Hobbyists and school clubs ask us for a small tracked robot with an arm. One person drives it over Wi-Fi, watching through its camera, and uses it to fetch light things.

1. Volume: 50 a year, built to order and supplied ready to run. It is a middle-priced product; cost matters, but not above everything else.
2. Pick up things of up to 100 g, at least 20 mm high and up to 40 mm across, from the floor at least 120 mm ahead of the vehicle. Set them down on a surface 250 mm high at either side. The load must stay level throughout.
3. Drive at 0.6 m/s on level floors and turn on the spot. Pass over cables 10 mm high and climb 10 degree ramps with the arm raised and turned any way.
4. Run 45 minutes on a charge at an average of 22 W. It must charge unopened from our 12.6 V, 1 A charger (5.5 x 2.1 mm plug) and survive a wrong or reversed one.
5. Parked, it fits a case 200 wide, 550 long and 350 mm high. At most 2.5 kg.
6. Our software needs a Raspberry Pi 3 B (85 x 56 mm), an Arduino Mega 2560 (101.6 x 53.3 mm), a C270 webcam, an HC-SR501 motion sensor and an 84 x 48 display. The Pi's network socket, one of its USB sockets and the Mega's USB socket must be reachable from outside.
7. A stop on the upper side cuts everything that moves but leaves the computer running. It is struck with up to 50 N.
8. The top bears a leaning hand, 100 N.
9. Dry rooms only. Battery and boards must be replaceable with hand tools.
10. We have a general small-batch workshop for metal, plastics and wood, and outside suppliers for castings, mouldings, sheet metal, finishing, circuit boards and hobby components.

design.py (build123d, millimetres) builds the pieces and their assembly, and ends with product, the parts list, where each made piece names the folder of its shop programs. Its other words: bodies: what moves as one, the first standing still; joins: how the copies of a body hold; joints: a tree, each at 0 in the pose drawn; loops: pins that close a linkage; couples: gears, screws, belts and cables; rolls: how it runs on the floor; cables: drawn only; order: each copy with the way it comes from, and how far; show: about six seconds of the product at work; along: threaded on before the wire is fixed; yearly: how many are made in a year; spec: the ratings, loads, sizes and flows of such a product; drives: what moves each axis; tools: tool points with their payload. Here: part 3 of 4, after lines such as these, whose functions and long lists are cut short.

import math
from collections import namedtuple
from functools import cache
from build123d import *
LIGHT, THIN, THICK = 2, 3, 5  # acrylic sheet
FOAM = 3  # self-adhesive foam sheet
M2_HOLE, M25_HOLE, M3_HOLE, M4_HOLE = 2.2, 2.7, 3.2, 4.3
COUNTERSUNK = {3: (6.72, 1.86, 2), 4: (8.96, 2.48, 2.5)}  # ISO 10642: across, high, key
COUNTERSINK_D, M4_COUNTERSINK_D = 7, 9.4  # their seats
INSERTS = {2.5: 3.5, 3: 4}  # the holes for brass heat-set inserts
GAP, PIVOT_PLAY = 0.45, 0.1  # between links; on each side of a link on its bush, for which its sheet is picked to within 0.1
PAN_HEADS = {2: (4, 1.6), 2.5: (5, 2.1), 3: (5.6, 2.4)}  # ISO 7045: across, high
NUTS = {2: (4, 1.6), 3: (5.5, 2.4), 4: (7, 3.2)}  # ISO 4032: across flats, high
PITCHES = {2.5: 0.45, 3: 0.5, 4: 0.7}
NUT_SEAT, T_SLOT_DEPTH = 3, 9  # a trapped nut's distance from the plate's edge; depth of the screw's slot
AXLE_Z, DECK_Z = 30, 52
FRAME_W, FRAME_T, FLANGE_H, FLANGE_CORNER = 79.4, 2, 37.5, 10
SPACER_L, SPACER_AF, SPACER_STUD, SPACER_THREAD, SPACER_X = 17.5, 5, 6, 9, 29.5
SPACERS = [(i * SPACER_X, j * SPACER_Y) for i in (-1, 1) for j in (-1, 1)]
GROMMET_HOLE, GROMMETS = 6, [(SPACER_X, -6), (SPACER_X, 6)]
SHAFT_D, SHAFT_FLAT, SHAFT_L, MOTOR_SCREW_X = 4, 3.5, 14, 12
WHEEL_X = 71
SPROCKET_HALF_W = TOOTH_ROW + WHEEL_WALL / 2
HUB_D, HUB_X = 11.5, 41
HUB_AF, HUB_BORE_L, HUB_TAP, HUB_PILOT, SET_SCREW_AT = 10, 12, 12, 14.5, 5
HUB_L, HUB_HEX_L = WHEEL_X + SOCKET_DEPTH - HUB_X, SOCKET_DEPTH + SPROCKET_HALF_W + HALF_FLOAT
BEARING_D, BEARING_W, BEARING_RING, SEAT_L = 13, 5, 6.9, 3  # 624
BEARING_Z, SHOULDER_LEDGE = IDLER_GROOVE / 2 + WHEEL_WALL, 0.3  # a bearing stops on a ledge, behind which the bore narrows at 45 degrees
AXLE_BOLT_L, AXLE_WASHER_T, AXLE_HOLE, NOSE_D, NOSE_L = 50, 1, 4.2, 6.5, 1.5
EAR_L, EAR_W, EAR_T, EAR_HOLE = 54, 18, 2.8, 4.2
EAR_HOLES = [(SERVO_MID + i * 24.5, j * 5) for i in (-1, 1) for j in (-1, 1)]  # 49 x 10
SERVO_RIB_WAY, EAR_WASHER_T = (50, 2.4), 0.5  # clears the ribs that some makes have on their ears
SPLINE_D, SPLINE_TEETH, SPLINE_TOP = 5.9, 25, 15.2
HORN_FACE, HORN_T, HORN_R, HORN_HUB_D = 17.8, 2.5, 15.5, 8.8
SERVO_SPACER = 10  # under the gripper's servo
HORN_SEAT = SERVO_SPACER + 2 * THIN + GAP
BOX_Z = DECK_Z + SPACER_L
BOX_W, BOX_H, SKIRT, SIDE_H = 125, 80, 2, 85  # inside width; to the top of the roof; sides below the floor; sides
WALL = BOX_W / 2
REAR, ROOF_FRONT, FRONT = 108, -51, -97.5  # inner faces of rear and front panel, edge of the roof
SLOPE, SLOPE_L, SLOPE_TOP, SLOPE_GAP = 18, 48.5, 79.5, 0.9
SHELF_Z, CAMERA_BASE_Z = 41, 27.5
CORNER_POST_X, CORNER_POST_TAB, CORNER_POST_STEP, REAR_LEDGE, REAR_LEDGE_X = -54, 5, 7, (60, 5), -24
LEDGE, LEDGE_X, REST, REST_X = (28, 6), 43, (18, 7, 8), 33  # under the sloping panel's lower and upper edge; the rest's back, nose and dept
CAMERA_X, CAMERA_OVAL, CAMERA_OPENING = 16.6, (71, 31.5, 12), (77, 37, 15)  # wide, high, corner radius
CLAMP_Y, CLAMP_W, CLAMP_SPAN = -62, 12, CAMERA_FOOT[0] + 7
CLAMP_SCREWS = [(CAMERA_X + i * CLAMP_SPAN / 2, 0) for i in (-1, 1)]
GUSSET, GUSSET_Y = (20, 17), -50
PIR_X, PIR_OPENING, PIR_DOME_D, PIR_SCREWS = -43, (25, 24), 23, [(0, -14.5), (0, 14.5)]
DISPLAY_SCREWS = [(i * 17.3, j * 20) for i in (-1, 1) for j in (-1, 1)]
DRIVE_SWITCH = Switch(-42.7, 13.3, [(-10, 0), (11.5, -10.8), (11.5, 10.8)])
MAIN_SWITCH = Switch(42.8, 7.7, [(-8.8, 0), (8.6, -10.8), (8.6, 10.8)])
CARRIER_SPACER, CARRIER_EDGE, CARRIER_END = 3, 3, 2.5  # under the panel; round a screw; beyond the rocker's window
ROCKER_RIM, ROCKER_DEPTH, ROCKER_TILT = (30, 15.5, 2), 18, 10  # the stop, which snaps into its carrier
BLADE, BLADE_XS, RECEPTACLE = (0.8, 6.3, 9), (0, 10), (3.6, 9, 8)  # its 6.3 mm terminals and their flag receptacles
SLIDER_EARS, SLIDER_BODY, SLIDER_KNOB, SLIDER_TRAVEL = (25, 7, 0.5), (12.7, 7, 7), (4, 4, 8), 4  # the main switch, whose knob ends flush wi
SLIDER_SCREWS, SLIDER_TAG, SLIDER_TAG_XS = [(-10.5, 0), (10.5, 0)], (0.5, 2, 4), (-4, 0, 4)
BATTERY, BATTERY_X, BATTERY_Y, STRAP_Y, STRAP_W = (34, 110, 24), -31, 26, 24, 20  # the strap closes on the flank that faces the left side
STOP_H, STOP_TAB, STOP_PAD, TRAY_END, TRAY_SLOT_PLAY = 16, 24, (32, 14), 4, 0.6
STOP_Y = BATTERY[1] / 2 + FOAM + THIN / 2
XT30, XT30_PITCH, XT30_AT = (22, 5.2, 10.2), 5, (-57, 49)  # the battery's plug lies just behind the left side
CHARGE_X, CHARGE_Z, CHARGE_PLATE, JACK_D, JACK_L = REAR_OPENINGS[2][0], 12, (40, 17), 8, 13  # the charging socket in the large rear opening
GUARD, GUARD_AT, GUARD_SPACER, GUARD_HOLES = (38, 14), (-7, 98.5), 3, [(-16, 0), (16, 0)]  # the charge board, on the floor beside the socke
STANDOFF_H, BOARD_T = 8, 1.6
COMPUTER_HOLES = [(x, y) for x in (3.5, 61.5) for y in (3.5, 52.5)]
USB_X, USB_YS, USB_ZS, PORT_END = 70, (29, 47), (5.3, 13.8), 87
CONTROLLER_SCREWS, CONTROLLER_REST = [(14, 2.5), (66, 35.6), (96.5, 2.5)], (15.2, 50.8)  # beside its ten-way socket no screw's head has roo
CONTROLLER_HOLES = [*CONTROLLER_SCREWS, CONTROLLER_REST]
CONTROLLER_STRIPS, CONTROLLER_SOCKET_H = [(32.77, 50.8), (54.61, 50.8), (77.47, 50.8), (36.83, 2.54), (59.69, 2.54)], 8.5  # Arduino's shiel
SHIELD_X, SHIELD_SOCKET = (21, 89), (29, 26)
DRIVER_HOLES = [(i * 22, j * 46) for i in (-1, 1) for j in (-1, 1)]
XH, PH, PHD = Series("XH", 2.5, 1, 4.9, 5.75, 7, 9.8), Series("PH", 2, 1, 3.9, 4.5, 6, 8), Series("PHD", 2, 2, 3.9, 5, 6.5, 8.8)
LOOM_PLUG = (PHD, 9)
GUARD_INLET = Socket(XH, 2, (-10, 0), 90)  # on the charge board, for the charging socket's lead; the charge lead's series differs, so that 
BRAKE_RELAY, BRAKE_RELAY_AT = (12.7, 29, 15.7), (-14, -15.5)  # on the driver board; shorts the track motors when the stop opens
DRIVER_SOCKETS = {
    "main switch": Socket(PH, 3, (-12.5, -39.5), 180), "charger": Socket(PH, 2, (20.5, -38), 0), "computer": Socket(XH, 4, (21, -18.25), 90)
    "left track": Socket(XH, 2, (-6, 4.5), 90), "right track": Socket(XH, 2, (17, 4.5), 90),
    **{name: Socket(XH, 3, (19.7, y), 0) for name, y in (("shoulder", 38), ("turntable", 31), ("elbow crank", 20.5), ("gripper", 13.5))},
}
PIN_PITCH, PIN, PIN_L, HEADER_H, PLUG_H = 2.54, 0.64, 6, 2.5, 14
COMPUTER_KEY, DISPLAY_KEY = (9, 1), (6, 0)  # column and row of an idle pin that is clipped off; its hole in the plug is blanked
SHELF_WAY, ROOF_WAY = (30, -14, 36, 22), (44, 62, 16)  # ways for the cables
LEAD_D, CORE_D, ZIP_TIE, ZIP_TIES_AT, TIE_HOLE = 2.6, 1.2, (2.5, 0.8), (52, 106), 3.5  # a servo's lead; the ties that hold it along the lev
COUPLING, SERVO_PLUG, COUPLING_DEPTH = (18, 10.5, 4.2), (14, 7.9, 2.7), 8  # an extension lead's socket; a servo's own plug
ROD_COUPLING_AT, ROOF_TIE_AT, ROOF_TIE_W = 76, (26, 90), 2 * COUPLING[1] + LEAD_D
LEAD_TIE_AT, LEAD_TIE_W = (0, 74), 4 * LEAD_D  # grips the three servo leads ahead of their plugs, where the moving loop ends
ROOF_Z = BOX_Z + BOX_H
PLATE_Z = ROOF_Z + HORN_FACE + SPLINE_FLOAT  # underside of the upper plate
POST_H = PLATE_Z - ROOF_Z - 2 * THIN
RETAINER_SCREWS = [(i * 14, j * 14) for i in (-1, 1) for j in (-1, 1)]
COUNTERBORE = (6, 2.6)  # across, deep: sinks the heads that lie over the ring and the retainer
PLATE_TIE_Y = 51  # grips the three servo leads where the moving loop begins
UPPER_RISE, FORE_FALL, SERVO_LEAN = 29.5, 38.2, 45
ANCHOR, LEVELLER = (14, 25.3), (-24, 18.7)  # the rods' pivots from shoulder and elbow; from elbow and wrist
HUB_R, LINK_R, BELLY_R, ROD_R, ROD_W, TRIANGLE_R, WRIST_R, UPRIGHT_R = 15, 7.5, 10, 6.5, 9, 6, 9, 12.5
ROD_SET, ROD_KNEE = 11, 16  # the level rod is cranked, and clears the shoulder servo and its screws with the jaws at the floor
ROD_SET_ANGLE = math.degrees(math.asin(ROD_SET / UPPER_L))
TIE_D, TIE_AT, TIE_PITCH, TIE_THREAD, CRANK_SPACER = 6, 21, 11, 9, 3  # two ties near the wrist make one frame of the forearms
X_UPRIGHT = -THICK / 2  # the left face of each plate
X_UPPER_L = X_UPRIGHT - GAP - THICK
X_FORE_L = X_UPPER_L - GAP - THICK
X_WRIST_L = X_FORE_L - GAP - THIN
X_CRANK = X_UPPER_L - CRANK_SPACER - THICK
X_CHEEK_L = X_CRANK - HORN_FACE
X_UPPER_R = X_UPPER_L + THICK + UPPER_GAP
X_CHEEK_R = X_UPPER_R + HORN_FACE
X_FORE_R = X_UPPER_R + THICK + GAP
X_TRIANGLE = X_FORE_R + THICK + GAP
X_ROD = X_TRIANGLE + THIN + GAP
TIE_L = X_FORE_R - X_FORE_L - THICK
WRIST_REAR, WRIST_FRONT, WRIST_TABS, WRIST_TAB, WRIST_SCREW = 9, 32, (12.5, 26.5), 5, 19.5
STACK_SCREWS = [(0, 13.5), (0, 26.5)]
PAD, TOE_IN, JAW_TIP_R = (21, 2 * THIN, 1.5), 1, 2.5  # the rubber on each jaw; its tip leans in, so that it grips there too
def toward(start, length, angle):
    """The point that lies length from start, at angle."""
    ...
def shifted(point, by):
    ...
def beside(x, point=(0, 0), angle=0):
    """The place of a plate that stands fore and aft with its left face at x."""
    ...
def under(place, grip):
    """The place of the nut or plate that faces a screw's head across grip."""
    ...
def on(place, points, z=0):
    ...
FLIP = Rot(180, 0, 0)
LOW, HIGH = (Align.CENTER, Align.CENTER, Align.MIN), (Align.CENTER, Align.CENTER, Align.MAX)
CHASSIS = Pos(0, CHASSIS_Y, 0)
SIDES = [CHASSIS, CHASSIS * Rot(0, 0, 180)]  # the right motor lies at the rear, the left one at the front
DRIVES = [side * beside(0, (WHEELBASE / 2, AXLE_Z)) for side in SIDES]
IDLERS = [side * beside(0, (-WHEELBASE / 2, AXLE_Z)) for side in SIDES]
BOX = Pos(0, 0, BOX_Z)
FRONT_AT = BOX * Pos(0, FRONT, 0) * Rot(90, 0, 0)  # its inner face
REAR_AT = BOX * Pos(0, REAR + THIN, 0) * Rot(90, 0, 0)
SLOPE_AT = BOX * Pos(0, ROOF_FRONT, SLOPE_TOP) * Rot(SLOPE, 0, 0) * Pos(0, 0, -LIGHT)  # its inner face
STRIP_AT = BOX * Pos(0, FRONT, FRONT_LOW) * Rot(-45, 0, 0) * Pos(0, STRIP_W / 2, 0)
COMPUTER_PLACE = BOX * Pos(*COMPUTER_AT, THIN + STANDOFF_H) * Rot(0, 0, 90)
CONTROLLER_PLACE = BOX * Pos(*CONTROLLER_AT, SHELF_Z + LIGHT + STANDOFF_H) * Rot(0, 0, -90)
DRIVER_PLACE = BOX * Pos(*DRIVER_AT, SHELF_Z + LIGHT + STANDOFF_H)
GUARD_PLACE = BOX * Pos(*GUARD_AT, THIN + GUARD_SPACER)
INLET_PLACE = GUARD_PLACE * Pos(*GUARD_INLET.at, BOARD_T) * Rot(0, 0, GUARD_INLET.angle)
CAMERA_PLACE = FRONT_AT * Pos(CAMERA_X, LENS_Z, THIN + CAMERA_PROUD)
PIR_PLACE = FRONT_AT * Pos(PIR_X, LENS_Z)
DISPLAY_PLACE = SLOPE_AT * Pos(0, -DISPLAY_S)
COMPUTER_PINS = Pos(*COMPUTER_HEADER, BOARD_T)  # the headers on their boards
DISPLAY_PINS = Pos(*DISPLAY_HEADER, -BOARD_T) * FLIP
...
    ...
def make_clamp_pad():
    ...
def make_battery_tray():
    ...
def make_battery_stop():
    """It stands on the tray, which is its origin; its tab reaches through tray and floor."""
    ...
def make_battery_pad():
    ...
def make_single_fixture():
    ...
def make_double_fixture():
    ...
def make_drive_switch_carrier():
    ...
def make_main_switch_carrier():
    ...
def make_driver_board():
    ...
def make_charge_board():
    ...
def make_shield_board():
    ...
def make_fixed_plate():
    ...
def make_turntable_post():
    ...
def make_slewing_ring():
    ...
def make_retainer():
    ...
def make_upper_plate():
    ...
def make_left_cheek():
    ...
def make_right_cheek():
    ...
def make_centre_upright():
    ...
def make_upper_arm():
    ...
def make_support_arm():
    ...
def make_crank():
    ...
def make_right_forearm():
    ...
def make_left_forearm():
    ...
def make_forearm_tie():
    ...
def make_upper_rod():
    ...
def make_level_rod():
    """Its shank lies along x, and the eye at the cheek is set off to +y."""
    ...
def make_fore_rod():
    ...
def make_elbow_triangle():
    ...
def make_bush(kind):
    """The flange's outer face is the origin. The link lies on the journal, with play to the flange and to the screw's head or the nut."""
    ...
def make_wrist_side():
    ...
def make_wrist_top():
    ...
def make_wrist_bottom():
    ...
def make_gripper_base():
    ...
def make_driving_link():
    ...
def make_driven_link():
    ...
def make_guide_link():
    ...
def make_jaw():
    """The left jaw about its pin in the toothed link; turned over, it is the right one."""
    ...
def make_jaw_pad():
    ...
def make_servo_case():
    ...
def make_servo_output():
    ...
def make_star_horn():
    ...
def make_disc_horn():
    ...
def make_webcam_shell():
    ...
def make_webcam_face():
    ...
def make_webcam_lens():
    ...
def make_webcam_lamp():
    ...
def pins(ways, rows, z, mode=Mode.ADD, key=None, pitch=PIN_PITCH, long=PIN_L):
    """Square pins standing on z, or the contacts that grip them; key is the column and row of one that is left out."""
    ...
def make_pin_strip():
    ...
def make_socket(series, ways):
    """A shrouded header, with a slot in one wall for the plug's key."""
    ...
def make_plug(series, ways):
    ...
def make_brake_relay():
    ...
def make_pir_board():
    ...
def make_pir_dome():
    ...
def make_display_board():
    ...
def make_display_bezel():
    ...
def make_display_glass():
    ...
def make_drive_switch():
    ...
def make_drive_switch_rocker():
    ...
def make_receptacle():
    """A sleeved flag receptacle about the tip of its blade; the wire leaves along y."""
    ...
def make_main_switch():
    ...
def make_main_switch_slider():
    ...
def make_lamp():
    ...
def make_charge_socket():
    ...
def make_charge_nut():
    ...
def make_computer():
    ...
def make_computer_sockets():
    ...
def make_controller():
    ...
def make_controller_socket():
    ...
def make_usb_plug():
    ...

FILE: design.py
def make_battery_connector():
    """An XT30 plug in its socket."""
    with BuildPart() as pair:
        Box(*XT30, align=LOW)
        chamfer(pair.faces().sort_by(Axis.Z)[-1].edges().filter_by(Axis.X), 1.4)
    return pair.part


def make_pin_plug(ways, rows, key):
    """A crimp housing for 2.54 mm pins, standing on its header."""
    with BuildPart() as plug:
        Box(ways * PIN_PITCH, rows * PIN_PITCH, PLUG_H, align=LOW)
        pins(ways, rows, 0, Mode.SUBTRACT, key)
    return plug.part


def servo_plug_outline(grow=0.0):
    """Two chamfered edges key it."""
    wide, high = SERVO_PLUG[1] / 2 + grow, SERVO_PLUG[2] / 2 + grow
    Polygon((-wide, -high), (wide, -high), (wide, high - 0.8), (wide - 0.8, high), (0.8 - wide, high), (-wide, high - 0.8), align=None)


def make_extension_socket():
    """Its mouth faces -x."""
    with BuildPart() as socket:
        Box(*COUPLING)
        with BuildSketch(Plane.YZ.offset(-COUPLING[0] / 2)):
            servo_plug_outline(-0.02)
        extrude(amount=COUPLING_DEPTH, mode=Mode.SUBTRACT)
    return socket.part


def make_servo_plug():
    with BuildPart() as plug:
        with BuildSketch(Plane.YZ.offset(COUPLING_DEPTH - COUPLING[0] / 2)):
            servo_plug_outline()
        extrude(amount=-SERVO_PLUG[0])
    return plug.part


def make_band(wide, high):
    """A cable tie drawn tight round a rectangle, with its head at one end."""
    t = ZIP_TIE[1]
    with BuildPart() as tie:
        with BuildSketch():
            RectangleRounded(wide + 2 * t, high + 2 * t, t)
            with Locations((-wide / 2 - 2, high / 2 - 0.8)):
                RectangleRounded(4, 3.2, 0.5)
            Rectangle(wide, high, mode=Mode.SUBTRACT)
        extrude(amount=ZIP_TIE[0] / 2, both=True)
    return tie.part


def make_zip_tie():
    """Drawn tight round a rod, whose section lies along x, and the lead on its edge."""
    wide, t = ZIP_TIE
    x, y, r = ROD_W / 2, THIN / 2, LEAD_D / 2
    with BuildPart() as tie:
        with BuildSketch():
            around((-x, -y, t), (x, -y, t), (x + r, 0, r + t), (x, y, t), (-x, y, t))
            with Locations((-x - 2, 0)):
                RectangleRounded(4, THIN + 2 * t, 0.5)
            around((-x, -y, 0), (x, -y, 0), (x + r, 0, r), (x, y, 0), (-x, y, 0), mode=Mode.SUBTRACT)
        extrude(amount=wide / 2, both=True)
    return tie.part


def make_battery():
    with BuildPart() as battery:
        Box(*BATTERY, align=LOW)
        fillet(battery.edges().filter_by(Axis.Y), 2)
    return battery.part


def make_battery_strap():
    high = BATTERY[2] + THICK
    with BuildPart() as strap:
        with BuildSketch(Plane.XZ):
            with Locations((0, BATTERY[2] - high / 2)):
                RectangleRounded(BATTERY[0] + 2, high + 2, 1.1)
                RectangleRounded(BATTERY[0], high, 0.1, mode=Mode.SUBTRACT)
        extrude(amount=STRAP_W / 2, both=True)
    return strap.part


def make_grommet(hole, panel):
    r = hole / 2
    bore, rim = round(0.7 * r), r + 1.5
    with BuildPart() as grommet:
        turned((bore, 1), (rim, 1), (rim, 0), (r, 0), (r, -panel), (rim, -panel), (rim, -panel - 1), (bore, -panel - 1))
    return grommet.part


# ---- Standard parts


def shank(d, length):
    return [(0, -length), (0.38 * d, -length), (d / 2, 0.12 * d - length)]


@cache
def make_pan_screw(d, length):
    across, high = PAN_HEADS[d]
    with BuildPart() as screw:
        turned(*shank(d, length), (d / 2, 0), (across / 2, 0), (across / 2, high), (0, high))
        fillet(screw.edges().group_by(Axis.Z)[-1].filter_by(GeomType.CIRCLE), high * 0.55)
        with Locations((0, 0, high)):
            Box(d, d / 4, high, mode=Mode.SUBTRACT)
            Box(d / 4, d, high, mode=Mode.SUBTRACT)
    return screw.part


@cache
def make_countersunk_screw(d, length):
    across, high, key = COUNTERSUNK[d]
    with BuildPart() as screw:
        turned(*shank(d, length), (d / 2, -high), (across / 2, 0), (0, 0))
        hex_socket(key, 0, 0.6 * high)
    return screw.part


def hex_socket(across_flats, z, depth):
    with BuildSketch(Plane.XY.offset(z), mode=Mode.PRIVATE) as socket:
        RegularPolygon(across_flats / 2, 6, major_radius=False)
    extrude(socket.sketch, amount=-depth, mode=Mode.SUBTRACT)


@cache
def make_axle_bolt():
    with BuildPart() as bolt:
        with BuildSketch():
            RegularPolygon(NUTS[4][0] / 2, 6, major_radius=False)
        extrude(amount=2.8)
        turned(*shank(4, AXLE_BOLT_L), (2, 0), (0, 0))
    return bolt.part


@cache
def make_set_screw():
    with BuildPart() as screw:
        turned(*shank(3, 4), (1.5, 0), (0, 0))
        hex_socket(1.5, 0, 1.5)
    return screw.part


@cache
def make_nut(d, locking=False):
    across, high = NUTS[d]
    with BuildPart() as nut:
        with BuildSketch():
            RegularPolygon(across / 2, 6, major_radius=False)
        extrude(amount=high)
        turned((0, 0), (across / 2, 0), (0.6 * across, 0.08 * across), (0.6 * across, high - 0.08 * across), (across / 2, high), (0, high), mode=Mode.INTERSECT)
        if locking:
            turned((0, high), (0.47 * across, high), (0.4 * across, d + 1), (0, d + 1))
        Cylinder(d / 2, d + 1, align=LOW, mode=Mode.SUBTRACT)
    return nut.part


@cache
def make_ring(bore, outside, high):
    """A washer or a plain spacer."""
    with BuildPart() as ring:
        Cylinder(outside / 2, high, align=LOW)
        Cylinder(bore / 2, high, align=LOW, mode=Mode.SUBTRACT)
    return ring.part

@cache
def make_insert(d, length):
    with BuildPart() as insert:
        Cylinder(INSERTS[d] / 2, length, align=HIGH)
        Cylinder(d / 2, length, align=HIGH, mode=Mode.SUBTRACT)
    return insert.part


@cache
def make_standoff(d, stud):
    with BuildPart() as standoff:
        with BuildSketch():
            RegularPolygon(d / 2 + 1.25, 6, major_radius=False)
        extrude(amount=STANDOFF_H)
        with Locations((0, 0, STANDOFF_H)):
            Cylinder(d / 2, 6, align=HIGH, mode=Mode.SUBTRACT)
        turned(*shank(d, stud), (d / 2, 0), (0, 0))
    return standoff.part


def make_box_spacer():
    with BuildPart() as spacer:
        with BuildSketch():
            RegularPolygon(SPACER_AF / 2, 6, major_radius=False)
        extrude(amount=SPACER_L)
        with Locations((0, 0, SPACER_L)):
            Cylinder(1.5, SPACER_THREAD, align=HIGH, mode=Mode.SUBTRACT)  # M3
        turned(*shank(3, SPACER_STUD), (1.5, 0), (0, 0))
    return spacer.part


# ---- Places of the smaller pieces

OUTSIDE, INSIDE = Pos(0, 0, FRAME_W / 2), Pos(0, 0, FRAME_W / 2 - FRAME_T)
WHEEL = Pos(0, 0, WHEEL_X)
BEARINGS = [axle * WHEEL * turn * Pos(0, 0, BEARING_Z) for axle in IDLERS for turn in (FLIP, Pos())]
SHELF_POSTS = on(CONTROLLER_PLACE, CONTROLLER_HOLES) + on(DRIVER_PLACE, DRIVER_HOLES)
BOARD_BOLTS = on(CONTROLLER_PLACE, CONTROLLER_SCREWS, BOARD_T) + on(DRIVER_PLACE, DRIVER_HOLES, BOARD_T)
COMPUTER_POSTS = on(COMPUTER_PLACE, COMPUTER_HOLES)
CLAMP_PLACE = BOX * Pos(0, CLAMP_Y, CAMERA_BASE_Z + LIGHT + STANDOFF_H)
CLAMP_BOLTS = on(CLAMP_PLACE, CLAMP_SCREWS, THIN)
GUARD_BOLTS = on(GUARD_PLACE, GUARD_HOLES, BOARD_T)
PIR_BOLTS = on(PIR_PLACE, PIR_SCREWS, THIN)
DISPLAY_BOLTS = on(DISPLAY_PLACE, DISPLAY_SCREWS, LIGHT)
CARRIER_GRIP = LIGHT + CARRIER_SPACER + THIN
CARRIER_BOLTS = on(DRIVE_CARRIER, DRIVE_SWITCH.screws, CARRIER_GRIP) + on(MAIN_CARRIER, MAIN_SWITCH.screws, CARRIER_GRIP)
SLIDER_BOLTS = on(SLIDER_PLACE, SLIDER_SCREWS, THIN)
ROCKER_PIVOT = ROCKER_PLACE * Pos(0, 0, ROCKER_RIM[2] / 2) * Rot(0, ROCKER_TILT, 0)
RECEPTACLES = on(ROCKER_PLACE, [(x, 0) for x in BLADE_XS], -ROCKER_DEPTH - BLADE[2])
SUNK, M4_SUNK = Pos(0, 0, (COUNTERSUNK[3][0] - COUNTERSINK_D) / 2), Pos(0, 0, (COUNTERSUNK[4][0] - M4_COUNTERSINK_D) / 2)
J1_EARS = on(SERVOS[0], EAR_HOLES, THIN)
CHEEK_BOLTS = [p for servo in SERVOS[1:3] for p in on(servo, EAR_HOLES, THICK)]
GRIPPER_EAR_BOLTS = on(SERVOS[3], EAR_HOLES, SERVO_SPACER + THIN)
HORN_FIXINGS = [p for horn in STAR_HORNS for p in on(horn, HORN_SCREWS, HORN_FACE + THICK)]
FOOT_BOLTS = [p * FLIP for p in on(J1, FOOT_SCREWS, PLATE_Z + COUNTERBORE[1])]
STACK_BOLTS = [p * FLIP for p in on(GRIPPER, STACK_SCREWS, Z_LOWER)]
WRIST_BOLTS = [beside(X_WRIST_L, shifted(WRIST, (-WRIST_SCREW, 0)), 90) * FLIP, beside(X_TRIANGLE + THIN, shifted(WRIST, (-WRIST_SCREW, 0)), 90)]
TIE_BOLTS = [beside(X_FORE_L, point) * FLIP for point in TIE_POINTS] + [beside(X_FORE_R + THICK, point) for point in TIE_POINTS]
JAW_PLACES = [GRIPPER * Pos(*JAW_PINS["right"], z + THIN) * Rot(0, 180, 0) for z in (Z_LOWER, Z_BASE)] + [GRIPPER * Pos(*JAW_PINS["left"], z) for z in (Z_LOWER, Z_BASE)]
PAD_PLACES = [jaw * Pos(*toward(PAD_END, PAD[0] / 2, TOE_IN - 90), z) * Rot(0, 0, TOE_IN - 90) * Rot(90, 0, 0) for jaw, z in ((JAW_PLACES[0], 0), (JAW_PLACES[2], THIN))]
GUIDE_PLACES = [GRIPPER * Pos(*GUIDE_PINS[hand], z) * Rot(0, 0, FINGER_WAYS[hand]) for hand in HANDS for z in (Z_GEARS, Z_TOP_LINKS)]
BATTERY_PLACE = BOX * Pos(BATTERY_X, BATTERY_Y, THIN + THICK)
STOP_PLACES = [BATTERY_PLACE * Rot(0, 0, turn) * Pos(0, STOP_Y + THIN / 2) * Rot(90, 0, 0) for turn in (180, 0)]  # front, rear
CONNECTOR_PLACE = BOX * Pos(*XT30_AT, THIN) * Rot(0, 0, -90)
CHARGE_PLACE = BOX * Pos(CHARGE_X, REAR, CHARGE_Z) * Rot(90, 0, 0) * Rot(0, 180, 0)
USB_PLUG_PLACE = COMPUTER_PLACE * Pos(PORT_END + 3, USB_YS[0], USB_ZS[0])
LEDGE_Z = (SLOPE_AT * Pos(0, -SLOPE_L)).position.Z - BOX_Z
COMPUTER_PLUG_PLACE = COMPUTER_PLACE * COMPUTER_PINS * Pos(0, 0, HEADER_H)
SOCKET_PLACES = {name: DRIVER_PLACE * Pos(*socket.at, BOARD_T) * Rot(0, 0, socket.angle) for name, socket in DRIVER_SOCKETS.items()}
SHIELD_SOCKET_PLACE = SHIELD_PLACE * Pos(*SHIELD_SOCKET, BOARD_T + PHD.wide / 2) * Rot(0, 0, -90) * Rot(90, 0, 0)
DISPLAY_PLUG_PLACE = DISPLAY_PLACE * DISPLAY_PINS * Pos(0, 0, HEADER_H)
PIR_PLUG_PLACE = PIR_PLACE * PIR_PINS
LEVEL_ROD = beside(X_ROD, shifted(SHOULDER, ANCHOR), UPPER_ANGLE + ROD_SET_ANGLE) * Pos(0, -ROD_SET)
FORE_ROD = beside(X_ROD, shifted(ELBOW, LEVELLER), FORE_ANGLE)
ZIP_TIES = [rod * Pos(along, 0, THIN / 2) * Rot(0, 90, 0) * Rot(0, 0, -90) for rod in (LEVEL_ROD, FORE_ROD) for along in ZIP_TIES_AT]
ACROSS = Rot(0, 0, 90) * Rot(90, 0, 0)  # for a band round what runs along x
ROOF_TIE = Pos(*ROOF_TIE_AT, ROOF_Z)
COUPLINGS = [*on(ROOF_TIE, [(0, i * (COUPLING[1] + LEAD_D) / 2) for i in (-1, 1)], COUPLING[2] / 2),  # shoulder, elbow, gripper
             LEVEL_ROD * Pos(ROD_COUPLING_AT, -(ROD_W + COUPLING[1]) / 2, THIN / 2) * Rot(0, 0, 180)]


def sockets(series, ways):
    return [name for name, socket in DRIVER_SOCKETS.items() if socket[:2] == (series, ways)]


def on_sockets(make, series, ways):
    return [SOCKET_PLACES[name] * make(series, ways) for name in sockets(series, ways)]


def pivot_screws(length):
    return [p.head * Pos(0, 0, PIVOT_PLAY * bool(p.first)) * make_pan_screw(3, length) for p in PIVOTS.values() if p.length == length]


if __name__ == "__main__":
    motor, shaft, hub, track = make_gearmotor(), make_gearmotor_shaft(), make_drive_hub(), make_track()
    wheel_inner, wheel_outer, tie = make_drive_wheel_inner(), make_drive_wheel_outer(), make_forearm_tie()
    idler_inner, idler_outer, idler_post, sleeve = make_idler_inner(), make_idler_outer(), make_idler_post(), make_bearing_sleeve()
    spacer, single, double, ledge, rest = make_box_spacer(), make_single_fixture(), make_double_fixture(), make_slope_ledge(), make_slope_rest()
    post, pad, wrist_side, guide_link, jaw = make_turntable_post(), make_jaw_pad(), make_wrist_side(), make_guide_link(), make_jaw()
    servo, output, star_horn = make_servo_case(), make_servo_output(), make_star_horn()
    m2_nut, m3_nut = make_nut(2), make_nut(3)
    assembly = Compound(children=[
        CHASSIS * Pos(0, 0, DECK_Z) * make_chassis_frame(),  # Chassis frame-1
        *[axle * INSIDE * motor for axle in DRIVES],  # Gearmotor
        *[axle * INSIDE * shaft for axle in DRIVES],  # Gearmotor shaft
        *[axle * OUTSIDE * Pos(i * MOTOR_SCREW_X, 0) * make_pan_screw(3, 6) for axle in DRIVES for i in (-1, 1)],  # Motor screw, thread lock
        *[axle * Pos(0, 0, HUB_X) * hub for axle in DRIVES],  # Drive hub
        *[axle * Pos(0, SHAFT_FLAT - SHAFT_D / 2 + 4, HUB_X + SET_SCREW_AT) * Rot(-90, 0, 0) * make_set_screw() for axle in DRIVES],  # Hub set screw, thread lock
        *[axle * WHEEL * FLIP * wheel_inner for axle in DRIVES],  # Drive wheel inner half
        *[axle * WHEEL * wheel_outer for axle in DRIVES],  # Drive wheel outer half
        *[axle * WHEEL * Pos(0, 0, SPROCKET_HALF_W) * M4_SUNK * make_countersunk_screw(4, 20) for axle in DRIVES],  # Wheel screw
        *[axle * INSIDE * Pos(0, 0, -0.8) * FLIP * make_axle_bolt() for axle in IDLERS],  # Axle bolt
        *[axle * INSIDE * FLIP * make_ring(4.3, 9, 0.8) for axle in IDLERS],  # Axle washer
        *[axle * OUTSIDE * make_ring(4.3, 12, AXLE_WASHER_T) for axle in IDLERS],  # Post washer
        *[axle * OUTSIDE * Pos(0, 0, AXLE_WASHER_T) * idler_post for axle in IDLERS],  # Idler post
        *[axle * WHEEL * FLIP * idler_inner for axle in IDLERS],  # Idler inner half
        *[axle * WHEEL * idler_outer for axle in IDLERS],  # Idler outer half
        *[p * make_ring(4, BEARING_RING, BEARING_W) for p in BEARINGS],  # Bearing inner ring
        *[p * make_ring(BEARING_RING + 0.5, BEARING_D, BEARING_W) for p in BEARINGS],  # Bearing outer ring
        *[axle * WHEEL * Pos(0, 0, -BEARING_Z) * sleeve for axle in IDLERS],  # Bearing sleeve
        *[axle * WHEEL * Pos(0, 0, BEARING_Z + BEARING_W) * make_nut(4, True) for axle in IDLERS],  # Axle nut
        *[side * beside(WHEEL_X, (0, AXLE_Z)) * track for side in SIDES],  # Track
        *[p * make_grommet(GROMMET_HOLE, FRAME_T) for p in on(CHASSIS, GROMMETS, DECK_Z)],  # Grommet
        *[p * spacer for p in on(CHASSIS, SPACERS, DECK_Z)],  # Box spacer
        *[under(p, FRAME_T) * m3_nut for p in on(CHASSIS, SPACERS, DECK_Z)],  # Spacer nut, thread lock
        BOX * make_floor(),  # Floor-1
        *[p * make_grommet(GROMMET_HOLE, THIN) for p in on(BOX * CHASSIS, GROMMETS, THIN)],  # Floor grommet
        *[p * Pos(0, 0, -STANDOFF_H) * make_insert(2.5, THIN) for p in COMPUTER_POSTS],  # Floor insert
        *[p * make_pan_screw(3, 10) for p in on(BOX * CHASSIS, SPACERS, THIN)],  # Floor screw
        beside(WALL, (0, BOX_Z)) * make_right_side(),  # Right side-1
        beside(-WALL - THIN, (0, BOX_Z)) * make_left_side(),  # Left side-1
        REAR_AT * make_rear_panel(),  # Rear panel-1
        FRONT_AT * make_front_panel(),  # Front panel-1
        STRIP_AT * make_name_strip(),  # Name strip-1
        SLOPE_AT * make_sloping_panel(),  # Sloping panel-1
        *[FRONT_AT * Pos(i * LEDGE_X, LEDGE_Z, -THIN) * ledge for i in (-1, 1)],  # Slope ledge
        *[beside(i * REST_X - THIN / 2, (ROOF_FRONT, ROOF_Z - THIN)) * rest for i in (-1, 1)],  # Slope rest
        Pos(0, 0, ROOF_Z - THIN) * make_roof(),  # Roof-1
        Pos(*ROOF_WAY[:2], ROOF_Z) * make_grommet(ROOF_WAY[2], THIN),  # Roof grommet-1
        BOX * Pos(0, 0, SHELF_Z) * make_shelf(),  # Shelf-1
        beside(CORNER_POST_X, (0, BOX_Z)) * make_corner_post(),  # Corner post-1
        *[REAR_AT * Pos(REAR_LEDGE_X, z, THIN) * make_rear_ledge() for z in (SHELF_Z, BOX_H - THIN)],  # Rear ledge
        *[p * single for p in SINGLE_PLACES],  # Single fixture
        *[p * double for p in DOUBLE_PLACES],  # Double fixture
        *[under(p, THIN) * make_pan_screw(3, 8) for p in SIDE_BOLTS],  # Side screw
        *[p * Pos(0, 0, LIGHT) * m3_nut for p in SIDE_BOLTS],  # Side nut
        BOX * Pos(0, 0, CAMERA_BASE_Z) * make_camera_base(),  # Camera base-1
        BOX * Pos(-WALL, GUSSET_Y, CAMERA_BASE_Z) * Rot(90, 0, 0) * make_camera_gusset(),  # Camera gusset-1
        CLAMP_PLACE * make_camera_clamp(),  # Camera clamp-1
        CLAMP_PLACE * Pos(CAMERA_X, 0, -FOAM) * make_clamp_pad(),  # Clamp pad-1
        *[p * Pos(0, 0, -THIN - STANDOFF_H) * Rot(0, 0, 30) * make_standoff(3, 6) for p in CLAMP_BOLTS],  # Clamp standoff
        *[p * make_pan_screw(3, 8) for p in CLAMP_BOLTS],  # Clamp screw
        *[under(p, THIN + STANDOFF_H + LIGHT) * m3_nut for p in CLAMP_BOLTS],  # Clamp nut
        CAMERA_PLACE * make_webcam_shell(),  # Webcam shell-1
        CAMERA_PLACE * make_webcam_face(),  # Webcam face-1
        CAMERA_PLACE * Pos(-CAMERA_X, 0) * make_webcam_lens(),  # Webcam lens-1
        CAMERA_PLACE * Pos(-CAMERA_X, 0) * make_webcam_lamp(),  # Webcam lamp-1
        PIR_PLACE * make_pir_board(),  # PIR board-1
        PIR_PLACE * make_pir_dome(),  # PIR dome-1
        DISPLAY_PLACE * make_display_board(),  # Display board-1
        DISPLAY_PLACE * make_display_bezel(),  # Display bezel-1
        DISPLAY_PLACE * make_display_glass(),  # Display glass-1
        *[p * make_pan_screw(2, 6) for p in PIR_BOLTS + DISPLAY_BOLTS + SLIDER_BOLTS],  # Module screw
        *[under(p, grip) * m2_nut for bolts, grip in ((PIR_BOLTS, THIN + 1.2), (DISPLAY_BOLTS, LIGHT + BOARD_T), (SLIDER_BOLTS, THIN + SLIDER_EARS[2])) for p in bolts],  # Module nut
        DRIVE_CARRIER * make_drive_switch_carrier(),  # Drive switch carrier-1
        MAIN_CARRIER * make_main_switch_carrier(),  # Main switch carrier-1
        *[p * make_pan_screw(2, 10) for p in CARRIER_BOLTS],  # Carrier screw
        *[under(p, LIGHT) * make_ring(M2_HOLE, 4, CARRIER_SPACER) for p in CARRIER_BOLTS],  # Carrier spacer
        *[under(p, CARRIER_GRIP) * m2_nut for p in CARRIER_BOLTS],  # Carrier nut
        LAMP_PLACE * make_lamp(),  # Ready lamp-1
        ROCKER_PLACE * make_drive_switch(),  # Drive switch-1
        ROCKER_PIVOT * make_drive_switch_rocker(),  # Drive switch rocker-1
        *[p * make_receptacle() for p in RECEPTACLES],  # Flag receptacle
        SLIDER_PLACE * make_main_switch(),  # Main switch-1
        SLIDER_PLACE * Pos(-SLIDER_TRAVEL / 2, 0) * make_main_switch_slider(),  # Main switch slider-1
        CHARGE_PLACE * Pos(0, 0, -LIGHT) * make_charge_plate(),  # Charge plate-1
        CHARGE_PLACE * make_charge_socket(),  # Charge socket-1
        under(CHARGE_PLACE, LIGHT) * make_charge_nut(),  # Charge nut-1
        GUARD_PLACE * make_charge_board(),  # Charge board-1
        INLET_PLACE * make_socket(*GUARD_INLET[:2]),  # Inlet socket-1
        INLET_PLACE * make_plug(*GUARD_INLET[:2]),  # Inlet plug-1
        *[under(p, BOARD_T) * make_ring(M2_HOLE, 4, GUARD_SPACER) for p in GUARD_BOLTS],  # Charge board spacer
        *[p * make_pan_screw(2, 10) for p in GUARD_BOLTS],  # Charge board screw
        *[under(p, BOARD_T + GUARD_SPACER + THIN) * m2_nut for p in GUARD_BOLTS],  # Charge board nut
        BATTERY_PLACE * Pos(0, 0, -THICK) * make_battery_tray(),  # Battery tray-1
        *[p * make_battery_stop() for p in STOP_PLACES],  # Battery stop
        *[p * Pos(0, STOP_H / 2, THIN) * make_battery_pad() for p in STOP_PLACES],  # Battery pad
        BATTERY_PLACE * make_battery(),  # Battery-1
        BATTERY_PLACE * Pos(0, STRAP_Y - BATTERY_Y) * make_battery_strap(),  # Battery strap-1
        CONNECTOR_PLACE * make_battery_connector(),  # Battery connector-1
        COMPUTER_PLACE * make_computer(),  # Computer-1
        COMPUTER_PLACE * make_computer_sockets(),  # Computer sockets-1
        *[p * Pos(0, 0, -STANDOFF_H) * make_standoff(2.5, THIN) for p in COMPUTER_POSTS],  # Computer standoff
        *[p * Pos(0, 0, BOARD_T) * make_pan_screw(2.5, 6) for p in COMPUTER_POSTS],  # Computer screw
        CONTROLLER_PLACE * make_controller(),  # Microcontroller-1
        CONTROLLER_PLACE * make_controller_socket(),  # Microcontroller socket-1
        DRIVER_PLACE * make_driver_board(),  # Driver board-1
        DRIVER_PLACE * Pos(*BRAKE_RELAY_AT, BOARD_T) * make_brake_relay(),  # Brake relay-1
        *[p * Pos(0, 0, -STANDOFF_H) * make_standoff(3, 6) for p in SHELF_POSTS],  # Shelf standoff
        *[under(p, STANDOFF_H + LIGHT) * m3_nut for p in SHELF_POSTS],  # Shelf nut
        *[p * make_pan_screw(3, 6) for p in BOARD_BOLTS],  # Board screw
        USB_PLUG_PLACE * make_usb_plug(),  # Webcam plug-1
        COMPUTER_PLUG_PLACE * make_pin_plug(20, 2, COMPUTER_KEY),  # Computer plug-1
        DISPLAY_PLUG_PLACE * make_pin_plug(8, 1, DISPLAY_KEY),  # Display plug-1
        PIR_PLUG_PLACE * make_plug(XH, 3),  # PIR plug-1
        SHIELD_PLACE * make_shield_board(),  # Shield board-1
        *[p * FLIP * make_pin_strip() for p in on(SHIELD_PLACE, CONTROLLER_STRIPS)],  # Shield header
        SHIELD_SOCKET_PLACE * make_socket(*LOOM_PLUG),  # Shield socket-1
        SHIELD_SOCKET_PLACE * make_plug(*LOOM_PLUG),  # Microcontroller plug-1
        *on_sockets(make_socket, *LOOM_PLUG),  # Loom socket
        *on_sockets(make_plug, *LOOM_PLUG),  # Loom plug
        *on_sockets(make_socket, PH, 3),  # Switch lead socket
        *on_sockets(make_plug, PH, 3),  # Switch lead plug
        *on_sockets(make_socket, PH, 2),  # Charge lead socket
        *on_sockets(make_plug, PH, 2),  # Charge lead plug
        *on_sockets(make_socket, XH, 4),  # Computer lead socket
        *on_sockets(make_plug, XH, 4),  # Computer lead plug
        *on_sockets(make_socket, XH, 2),  # Motor lead socket
        *on_sockets(make_plug, XH, 2),  # Motor lead plug
        *on_sockets(make_socket, XH, 3),  # Servo lead socket
        *on_sockets(make_plug, XH, 3),  # Servo lead plug
        *[p * make_extension_socket() for p in COUPLINGS],  # Extension socket
        *[p * make_servo_plug() for p in COUPLINGS],  # Servo plug
        ROOF_TIE * Pos(0, 0, (COUPLING[2] - THIN) / 2) * ACROSS * make_band(ROOF_TIE_W, COUPLING[2] + THIN),  # Roof tie-1
        J1 * Pos(0, PLATE_TIE_Y, PLATE_Z + (THICK + LEAD_D) / 2) * Rot(90, 0, 0) * make_band(LEAD_TIE_W, THICK + LEAD_D),  # Plate tie-1
        Pos(*LEAD_TIE_AT, ROOF_Z + (LEAD_D - THIN) / 2) * Rot(90, 0, 0) * make_band(LEAD_TIE_W, THIN + LEAD_D),  # Lead tie-1
        COUPLINGS[2] * Pos(0, -ROD_W / 2) * ACROSS * make_band(ROD_W + COUPLING[1], COUPLING[2]),  # Coupling tie-1
        J1 * Pos(0, 0, ROOF_Z) * make_fixed_plate(),  # Fixed plate-1
        *[p * post for p in on(J1, POSTS, ROOF_Z + THIN)],  # Turntable post
        *[p * SUNK * make_countersunk_screw(3, 8) for p in on(J1, POSTS, PLATE_Z)],  # Ring screw
        *[p * FLIP * make_pan_screw(3, 12) for p in on(J1, POSTS, ROOF_Z - THIN)],  # Post screw
        *[p * servo for p in SERVOS[::3]],  # Servo
        *[p * output for p in HORNS[::3]],  # Servo output
        *[p * servo for p in SERVOS[1:3]],  # Arm servo
        *[p * output for p in HORNS[1:3]],  # Arm servo output
        *[p * star_horn for p in STAR_HORNS],  # Star horn
        HORNS[3] * make_disc_horn(),  # Disc horn-1
        *[p * Pos(0, 0, HORN_SEAT) * make_pan_screw(3, 6) for p in HORNS[1:]],  # Horn screw
        *[p * make_pan_screw(2, 10) for p in HORN_FIXINGS],  # Horn fixing
        *[under(p, THICK + HORN_T) * m2_nut for p in HORN_FIXINGS],  # Horn nut
        *[p * make_pan_screw(3, 10) for p in J1_EARS],  # Ear screw
        *[p * make_pan_screw(3, 12) for p in CHEEK_BOLTS],  # Cheek screw
        *[under(p, THICK + EAR_T) * make_ring(M3_HOLE, 7, EAR_WASHER_T) for p in CHEEK_BOLTS],  # Cheek washer
        *[under(p, THICK + EAR_T + EAR_WASHER_T) * m3_nut for p in CHEEK_BOLTS],  # Cheek nut
        *[p * make_pan_screw(3, 20) for p in GRIPPER_EAR_BOLTS],  # Long ear screw
        *[under(p, EAR_T + t) * m3_nut for bolts, t in ((J1_EARS, THIN), (GRIPPER_EAR_BOLTS, THIN + SERVO_SPACER)) for p in bolts],  # Ear nut
        *[under(p, THIN) * make_ring(M3_HOLE, 6, SERVO_SPACER) for p in GRIPPER_EAR_BOLTS],  # Servo spacer
        J1 * Pos(0, 0, PLATE_Z - THIN) * make_slewing_ring(),  # Slewing ring-1
        J1 * Pos(0, 0, PLATE_Z - THIN) * make_retainer(),  # Retainer-1
        J1 * Pos(0, 0, PLATE_Z) * make_upper_plate(),  # Upper plate-1
        *[p * FLIP * make_insert(3, 4) for p in on(J1, RETAINER_SCREWS, PLATE_Z)],  # Plate insert
        *[p * FLIP * SUNK * make_countersunk_screw(3, 8) for p in on(J1, RETAINER_SCREWS, PLATE_Z - THIN)],  # Retainer screw
        *[p * make_pan_screw(3, 10) for p in FOOT_BOLTS],  # Foot screw
        *[under(p, THICK - COUNTERBORE[1] + NUT_SEAT) * m3_nut for p in FOOT_BOLTS],  # Foot nut

        beside(X_CHEEK_L, SHOULDER) * make_left_cheek(),  # Left cheek-1
        beside(X_CHEEK_R, SHOULDER) * make_right_cheek(),  # Right cheek-1
        beside(X_UPRIGHT, SHOULDER) * make_centre_upright(),  # Centre upright-1
        beside(X_UPPER_R, SHOULDER, UPPER_ANGLE) * make_upper_arm(),  # Upper arm-1
        beside(X_UPPER_L, SHOULDER, UPPER_ANGLE) * make_support_arm(),  # Support arm-1
        beside(X_CRANK, SHOULDER, FORE_FALL) * make_crank(),  # Crank-1
        beside(X_UPPER_L, CRANK_PIN, UPPER_ANGLE) * make_upper_rod(),  # Upper rod-1
        LEVEL_ROD * make_level_rod(),  # Level rod-1
        FORE_ROD * make_fore_rod(),  # Fore rod-1
        *[p * make_zip_tie() for p in ZIP_TIES],  # Zip tie
        beside(X_TRIANGLE, ELBOW) * make_elbow_triangle(),  # Elbow triangle-1
        beside(X_FORE_L, ELBOW, FORE_ANGLE) * make_left_forearm(),  # Left forearm-1
        beside(X_FORE_R, ELBOW, FORE_ANGLE) * make_right_forearm(),  # Right forearm-1
        *[beside(X_FORE_L + THICK, point) * tie for point in TIE_POINTS],  # Forearm tie
        *[p * make_pan_screw(3, 12) for p in TIE_BOLTS],  # Tie screw
        *[beside(x, WRIST) * wrist_side for x in (X_WRIST_L, X_TRIANGLE)],  # Wrist side
        *[p * make_pan_screw(3, 10) for p in WRIST_BOLTS],  # Wrist screw
        *[under(p, THIN + NUT_SEAT) * m3_nut for p in WRIST_BOLTS],  # Wrist nut
        GRIPPER * Pos(0, 0, Z_LOWER) * make_wrist_bottom(),  # Wrist bottom-1
        GRIPPER * Pos(0, 0, Z_BASE) * make_gripper_base(),  # Gripper base-1
        GRIPPER * Pos(0, 0, THIN / 2) * make_wrist_top(),  # Wrist top-1
        *[p * make_pan_screw(3, 12) for p in STACK_BOLTS],  # Stack screw
        *[under(p, 3 * THIN) * m3_nut for p in STACK_BOLTS],  # Stack nut
        GRIPPER * Pos(*GEAR_PINS["right"], Z_GEARS) * Rot(0, 0, FINGER_WAYS["right"]) * make_driving_link(),  # Driving link-1
        *[p * make_pan_screw(3, 6) for p in on(HORNS[3], GEAR_SCREWS, HORN_SEAT + THIN)],  # Link screw
        GRIPPER * Pos(*GEAR_PINS["left"], Z_GEARS) * Rot(0, 0, FINGER_WAYS["left"]) * make_driven_link(),  # Driven link-1
        *[p * guide_link for p in GUIDE_PLACES],  # Guide link
        *[p * jaw for p in JAW_PLACES],  # Jaw
        *[p * pad for p in PAD_PLACES],  # Jaw pad
        *pivot_screws(12),  # Pivot screw 12
        *pivot_screws(14),  # Pivot screw 14
        *pivot_screws(16),  # Pivot screw 16
        *pivot_screws(18),  # Pivot screw 18
        *[under(p.head, p.grip + PIVOT_PLAY * bool(p.last)) * make_nut(3, True) for p in PIVOTS.values()],  # Pivot nut
        *[bush.place * make_bush("Pivot bush") for bush in BUSHES["Pivot bush"]],  # Pivot bush
        *[bush.place * make_bush("Long pivot bush") for bush in BUSHES["Long pivot bush"]],  # Long pivot bush
        *[bush.place * make_bush("Crank bush") for bush in BUSHES["Crank bush"]],  # Crank bush
    ])


# ---- The product


def n(piece, *numbers):
    """Names of copies: n("Jaw", 1, 2) or n("Jaw", *span(1, 4))."""
    return [f"{piece}-{k}" for k in numbers or (1,)]


def span(first, last):
    return range(first, last + 1)


def spot(place, x=0, y=0, z=0):
    return [round(v, 3) for v in (place * Pos(x, y, z)).position]


def way(place, x=0, y=0, z=1):
    return [round(v, 5) for v in ((place * Pos(x, y, z)).position - place.position).normalized()]


def pivot_copies(name):
    """The screw and the nut of a pivot."""
    pivot, before = PIVOTS[name], list(PIVOTS.values())[: list(PIVOTS).index(name)]
    return n(f"Pivot screw {pivot.length}", sum(p.length == pivot.length for p in before) + 1), n("Pivot nut", len(before) + 1)


def bush_copies():
    return [(f"{kind}-{k}", bush) for kind, bushes in BUSHES.items() for k, bush in enumerate(bushes, 1)]


def made(material, finish, *names, **more):
    return {name: {"folder": name.lower().replace(" ", "_"), "material": material, "finish": finish, **more} for name in names}


def bought(what, *names, **more):
    return {name: {"bought": what, **more} for name in names}


def thread(d, start, end, male=False):
    return {"male": male, "d": d, "pitch": PITCHES[d], "from": list(start), "to": list(end)}


BAR = "aluminium 6061-T6"
BLACK, CHARCOAL, PALE, GREY = "#060606 plastic", "#1a1a1a plastic", "#b0b0b0 plastic", "#5e6062 plastic"
SERVO = "hobby servo standard 55 g (MG995), metal gears, potentiometer feedback, 6 V, 1 N m"
ARM_SERVO = "hobby servo standard 60 g, digital, 180 deg, metal gears, potentiometer feedback, 2 N m at 6.8 V"  # the same case; 1.76 N m and 2.3 A at stall on 6 V
SPLINED_OUTPUT = {"material": "brass", "finish": "brass", "grams": 1.2, "threads": [thread(3, (0, 0, SPLINE_TOP), (0, 0, SPLINE_TOP - 6))]}
MOTOR = "gear motor 33 mm (33GB-520), 12 V, 350 rpm, 0.1 N m, with 100 nF suppression capacitor"
WEBCAM, PIR, DISPLAY = "USB webcam 720p (C270), 5 V 0.25 A", "PIR motion sensor module HC-SR501, 5 V", "graphic LCD module 84 x 48 (5110), 3.3 V"
PI, MEGA = "single-board computer Raspberry Pi 3 B, 5 V 1.5 A", "microcontroller board Arduino Mega 2560, 5 V 0.1 A"
ROCKER, SLIDER = "KCD3 snap-in rocker switch, on-off, 12 V 20 A, 6.3 mm tabs", "panel slide switch with a long knob, changeover, 12 V 0.5 A"
BOARD_LEADS = {"Loom": LOOM_PLUG, "Switch lead": (PH, 3), "Charge lead": (PH, 2), "Computer lead": (XH, 4), "Motor lead": (XH, 2), "Servo lead": (XH, 3)}


def connector(part, series, ways, *names):
    return bought(f"JST {series.name} connector, keyed {part}, {ways * series.rows} ways", *names, material="pa66", finish="white plastic", grams=round(0.08 * ways * series.rows, 2))


def board_copies(part):
    """The sockets on the driver board, or their plugs."""
    return [copy for name, kind in BOARD_LEADS.items() for copy in n(f"{name} {part}", *span(1, len(sockets(*kind))))]


pieces = {
    **made("aluminium 5052-H32", "aluminium", "Chassis frame"),
    **made(BAR, "aluminium", "Drive hub", threads=[thread(4, (0, 0, HUB_L), (0, 0, HUB_L - HUB_TAP)), thread(3, (0, HUB_D / 2, SET_SCREW_AT), (0, SHAFT_D / 2, SET_SCREW_AT))]),
    **made(BAR, "aluminium", "Turntable post", threads=[thread(3, (0, 0, 0), (0, 0, POST_H))]),
    **made(BAR, "aluminium", "Forearm tie", threads=[thread(3, (0, 0, 0), (0, 0, TIE_THREAD)), thread(3, (0, 0, TIE_L), (0, 0, TIE_L - TIE_THREAD))]),
    **made(BAR, "aluminium", "Idler post", "Bearing sleeve"),
    **made("brass C360", "brass", *BUSH_SIZES),
    **made("acetal (POM)", BLACK, "Slewing ring"),
    **made("rubber", "black rubber", "Jaw pad"),
    **made("foam", "black foam", "Clamp pad", "Battery pad"),
    **made("ABS", "#a5a398 plastic", "Drive wheel inner half", "Drive wheel outer half", "Idler inner half", "Idler outer half"),
    **made("ABS", GREY, "Single fixture", "Double fixture"),
    **made("acrylic", BLACK, "Right side", "Left side", "Rear panel", "Front panel", "Roof", "Slope ledge", "Slope rest", "Rear ledge", "Corner post", "Camera clamp", "Battery tray", "Battery stop", "Main switch carrier",
           "Drive switch carrier", "Fixed plate", "Upper plate", "Left cheek", "Right cheek", "Centre upright", "Elbow triangle", "Wrist side", "Wrist top", "Wrist bottom"),
    **made("acrylic", PALE, "Floor", "Sloping panel", "Upper arm", "Support arm", "Crank", "Left forearm", "Right forearm"),
    **made("acrylic", GREY, "Name strip", "Shelf", "Camera base", "Camera gusset", "Charge plate", "Gripper base", "Guide link", "Jaw"),
    **made("aluminium 5052-H32", "#5e6062 aluminium", "Driving link", "Driven link"),
    **made("aluminium 5052-H32", "#0a0a0a aluminium", "Upper rod", "Level rod", "Fore rod", "Retainer"),
    **made("FR4", "green plastic", "Driver board", "Shield board", "Charge board"),
    **bought(MOTOR, "Gearmotor", material="steel", finish="#161616 paint", grams=98, threads=[thread(3, (i * MOTOR_SCREW_X, 0, 0), (i * MOTOR_SCREW_X, 0, -5)) for i in (-1, 1)]),
    **bought(MOTOR, "Gearmotor shaft", material="steel", finish="steel", grams=2),
    **bought("link chain track for small tank chassis, 45 wide, 8 mm pitch, 64 plastic links on steel pins", "Track", material="pa6", finish="#141414 plastic", grams=89),
    **bought(SERVO, "Servo", material="pa6, glass-filled", finish=CHARCOAL, grams=52),
    **bought(SERVO, "Servo output", **SPLINED_OUTPUT),
    **bought(ARM_SERVO, "Arm servo", material="pa6, glass-filled", finish=CHARCOAL, grams=57),
    **bought(ARM_SERVO, "Arm servo output", **SPLINED_OUTPUT),
    **bought("star horn, six arms, 25-tooth spline", "Star horn", material="pa6", finish="#666a78 plastic", grams=1.5),  # its holes are drilled out to 2.2 at assembly
    **bought("low disc horn 20 mm, 25-tooth spline, 4 x M3", "Disc horn", material="aluminium", finish="black paint", grams=2,
             threads=[thread(3, (x, y, HORN_SEAT), (x, y, HORN_SEAT - 2)) for x, y in GEAR_SCREWS]),
    **bought(WEBCAM, "Webcam shell", material="abs", finish="#141414 plastic", grams=48),
    **bought(WEBCAM, "Webcam face", material="abs", finish=BLACK, grams=1),
    **bought(WEBCAM, "Webcam lens", material="acrylic", finish="#3a4452 plastic", grams=0.2),
    **bought(WEBCAM, "Webcam lamp", material="acrylic", finish="#0a6a0a plastic", grams=0.01),
    **bought(PIR, "PIR board", material="FR4", finish="green plastic", grams=5),
    **bought(PIR, "PIR dome", material="hdpe", finish="#686868 plastic", grams=1),
    **bought(DISPLAY, "Display board", material="FR4", finish="#14307a plastic", grams=6),
    **bought(DISPLAY, "Display bezel", material="steel", finish="#555555 paint", grams=4),
    **bought(DISPLAY, "Display glass", material="glass", finish="#064206 plastic", grams=3),
    **bought(PI, "Computer", material="FR4", finish="green plastic", grams=27),
    **bought(PI, "Computer sockets", material="steel", finish="steel", grams=15),
    **bought(MEGA, "Microcontroller", material="FR4", finish="#33506a plastic", grams=33),
    **bought(MEGA, "Microcontroller socket", material="steel", finish="steel", grams=3),
    **bought(ROCKER, "Drive switch", material="pa66", finish=BLACK, grams=6),
    **bought(ROCKER, "Drive switch rocker", material="pa66", finish=BLACK, grams=1.5),
    **bought("insulated flag receptacle terminal 6.3 mm, 20 A", "Flag receptacle", material="brass", finish="red plastic", grams=0.9),
    **bought(SLIDER, "Main switch", material="steel", finish="steel", grams=2),
    **bought(SLIDER, "Main switch slider", material="pa66", finish=BLACK, grams=0.3),
    **bought("indicator LED 5 mm, green in a milky lens, with built-in resistor, 3.3 V 5 mA", "Ready lamp", material="epoxy", finish="#b4b8b4 plastic", grams=0.3),
    **bought("JACK 5.5x2.1", "Charge socket"),
    **bought("ISO4035 M8x1", "Charge nut"),
    **bought("lithium polymer battery pack 3S 11.1 V 2.2 Ah with built-in 15 A protection board, cell balancer and thermistor, XT30 plug", "Battery", material="lithium polymer cells", finish="#14161c plastic", grams=185),
    **bought("hook-and-loop strap 20 x 200", "Battery strap", material="fabric", finish="black fabric", grams=2),
    **bought("XT30 connector, plug and socket, 15 A", "Battery connector", material="pa66", finish=CHARCOAL, grams=2),
    **bought("USB plug, type A, right-angled, with solder tags, fitted to the webcam's shortened lead", "Webcam plug", material="pvc", finish=BLACK, grams=5),
    **bought("connector plug with crimp contacts 2.54 mm, 2 x 20 ways, keyed by a blanked hole", "Computer plug", material="pa66", finish=BLACK, grams=2),
    **bought("connector plug with crimp contacts 2.54 mm, 8 ways, keyed by a blanked hole", "Display plug", material="pa66", finish=BLACK, grams=0.7),
    **bought("pin header connector 2.54 mm, 8 ways", "Shield header", material="pa66", finish=BLACK, grams=0.5),
    **connector("plug", XH, 3, "PIR plug"),
    **connector("socket", *GUARD_INLET[:2], "Inlet socket"),
    **connector("plug", *GUARD_INLET[:2], "Inlet plug"),
    **bought("power relay for circuit boards, 12 V coil, 2 changeover contacts 8 A, 29 x 12.7 x 15.7", "Brake relay", material="pa66", finish=BLACK, grams=13),
    **connector("side-entry socket", *LOOM_PLUG, "Shield socket"),
    **connector("plug", *LOOM_PLUG, "Microcontroller plug"),
    **{piece: entry for name, kind in BOARD_LEADS.items() for part in ("socket", "plug") for piece, entry in connector(part, *kind, f"{name} {part}").items()},
    **bought("connector socket of a servo extension lead, keyed, 3 ways", "Extension socket", material="pa66", finish=BLACK, grams=0.6),
    **bought("connector plug on a servo's own lead, keyed, 3 ways", "Servo plug", material="pa66", finish=BLACK, grams=0.3),
    **bought("nylon cable tie, a band 2.5 wide", "Zip tie", "Roof tie", "Plate tie", "Lead tie", "Coupling tie", material="pa66", flexible=True, finish=BLACK, grams=0.1),
    **bought("rubber grommet for a 6 mm hole, 6 x 4, 2 mm panel", "Grommet", material="rubber", finish="black rubber", grams=0.2),
    **bought("rubber grommet for a 6 mm hole, 6 x 4, 3 mm panel", "Floor grommet", material="rubber", finish="black rubber", grams=0.2),
    **bought("rubber grommet for a 16 mm hole, 16 x 12, 3 mm panel", "Roof grommet", material="rubber", finish="black rubber", grams=0.6),
    **bought("BEARING 624", "Bearing inner ring", "Bearing outer ring"),
    **bought("INSERT M2.5x3", "Floor insert"),
    **bought("INSERT M3x4", "Plate insert"),
    # Liquid thread lock crazes acrylic and ABS: each screw that has neither it nor a locknut is ordered with a nylon locking patch, which the size's name leaves out
    **bought("ISO7045 M2x6", "Module screw", finish="blackened steel"),
    **bought("ISO7045 M2x10", "Horn fixing", "Charge board screw", "Carrier screw", finish="blackened steel"),
    **bought("ISO7045 M2.5x6", "Computer screw"),
    **bought("ISO7045 M3x6", "Motor screw, thread lock", "Board screw", "Horn screw", "Link screw", finish="blackened steel"),
    **bought("ISO7045 M3x8", "Side screw", "Clamp screw", finish="blackened steel"),
    **bought("ISO7045 M3x10", "Floor screw", "Ear screw", "Foot screw", "Wrist screw", finish="blackened steel"),
    **bought("ISO7045 M3x12", "Post screw", "Cheek screw", "Tie screw", "Stack screw", "Pivot screw 12", finish="blackened steel"),
    **bought("ISO7045 M3x14", "Pivot screw 14", finish="blackened steel"),
    **bought("ISO7045 M3x16", "Pivot screw 16", finish="blackened steel"),
    **bought("ISO7045 M3x18", "Pivot screw 18", finish="blackened steel"),
    **bought("ISO7045 M3x20", "Long ear screw", finish="blackened steel"),
    **bought("ISO10642 M3x8", "Ring screw", "Retainer screw", finish="blackened steel"),
    **bought("ISO10642 M4x20", "Wheel screw"),
    **bought("hexagon bolt M4 x 50 with a plain shank, DIN 931, 8.8", "Axle bolt", material="steel", finish="blackened steel", grams=5.6, threads=[thread(4, (0, 0, 14 - AXLE_BOLT_L), (0, 0, -AXLE_BOLT_L), True)]),
    **bought("ISO4026 M3x4", "Hub set screw, thread lock"),
    **bought("ISO4032 M2", "Module nut", "Horn nut", "Charge board nut", "Carrier nut", finish="blackened steel"),
    **bought("ISO4032 M3", "Spacer nut, thread lock", "Side nut", "Clamp nut", "Shelf nut", "Ear nut", "Cheek nut", "Foot nut", "Wrist nut", "Stack nut", finish="blackened steel"),
    **bought("ISO10511 M3", "Pivot nut", finish="blackened steel"),
    **bought("ISO10511 M4", "Axle nut"),
    **bought("ISO7089 M3", "Cheek washer", finish="blackened steel"),
    **bought("ISO7089 M4", "Axle washer", finish="blackened steel"),
    **bought("large washer M4, 4.3 x 12 x 1, ISO 7093", "Post washer", material="steel", finish="blackened steel", grams=0.8),
    **bought("round spacer M3 x 10, bore 3.2, outside 6, nylon", "Servo spacer", material="pa66", finish=BLACK, grams=0.2),
    **bought("round spacer M2 x 3, bore 2.2, outside 4, nylon", "Charge board spacer", "Carrier spacer", material="pa66", finish=BLACK, grams=0.03),
    **bought("male-female hexagon standoff M3 x 17.5 + 6, 5 across flats, blackened brass", "Box spacer", material="brass", finish="#2e241c brass", grams=3,
             threads=[thread(3, (0, 0, 0), (0, 0, -SPACER_STUD), True), thread(3, (0, 0, SPACER_L), (0, 0, SPACER_L - SPACER_THREAD))]),
    **bought("brass board pillar M2.5, 8 high with a 3 mm stud", "Computer standoff", material="brass", finish="brass", grams=1.3,
             threads=[thread(2.5, (0, 0, STANDOFF_H), (0, 0, STANDOFF_H - 6)), thread(2.5, (0, 0, 0), (0, 0, -THIN), True)]),
    **bought("nylon board pillar M3, 8 high with a 6 mm stud", "Shelf standoff", "Clamp standoff", material="pa66", finish=BLACK, grams=0.25,
             threads=[thread(3, (0, 0, STANDOFF_H), (0, 0, STANDOFF_H - 6)), thread(3, (0, 0, 0), (0, 0, -6), True)]),
}

bodies = {"chassis": n("Chassis frame")}
for k, hand in enumerate(HANDS, 1):
    bodies[f"{hand} drive wheel"] = n("Gearmotor shaft", k) + n("Drive hub", k) + n("Hub set screw, thread lock", k) + n("Drive wheel inner half", k) + n("Drive wheel outer half", k) + n("Wheel screw", k)
    bodies[f"{hand} idler"] = n("Idler inner half", k) + n("Idler outer half", k) + n("Bearing outer ring", 2 * k - 1, 2 * k)
    bodies[f"{hand} guide"] = n("Guide link", 2 * k - 1)
    bodies[f"{hand} top guide"] = n("Guide link", 2 * k)
    bodies[f"{hand} jaw"] = n("Jaw", 2 * k - 1, 2 * k) + n("Jaw pad", k)


def servo_copies(k):
    """Case and output of the servo of turntable (1), shoulder, elbow or gripper (4)."""
    piece, number = ("Arm servo", k - 1) if k in (2, 3) else ("Servo", min(k, 2))
    return n(piece, number) + n(f"{piece} output", number)


def horn_copies(k):
    return servo_copies(k)[1:] + n("Star horn", k) + n("Horn fixing", *span(3 * k - 2, 3 * k)) + n("Horn nut", *span(3 * k - 2, 3 * k))
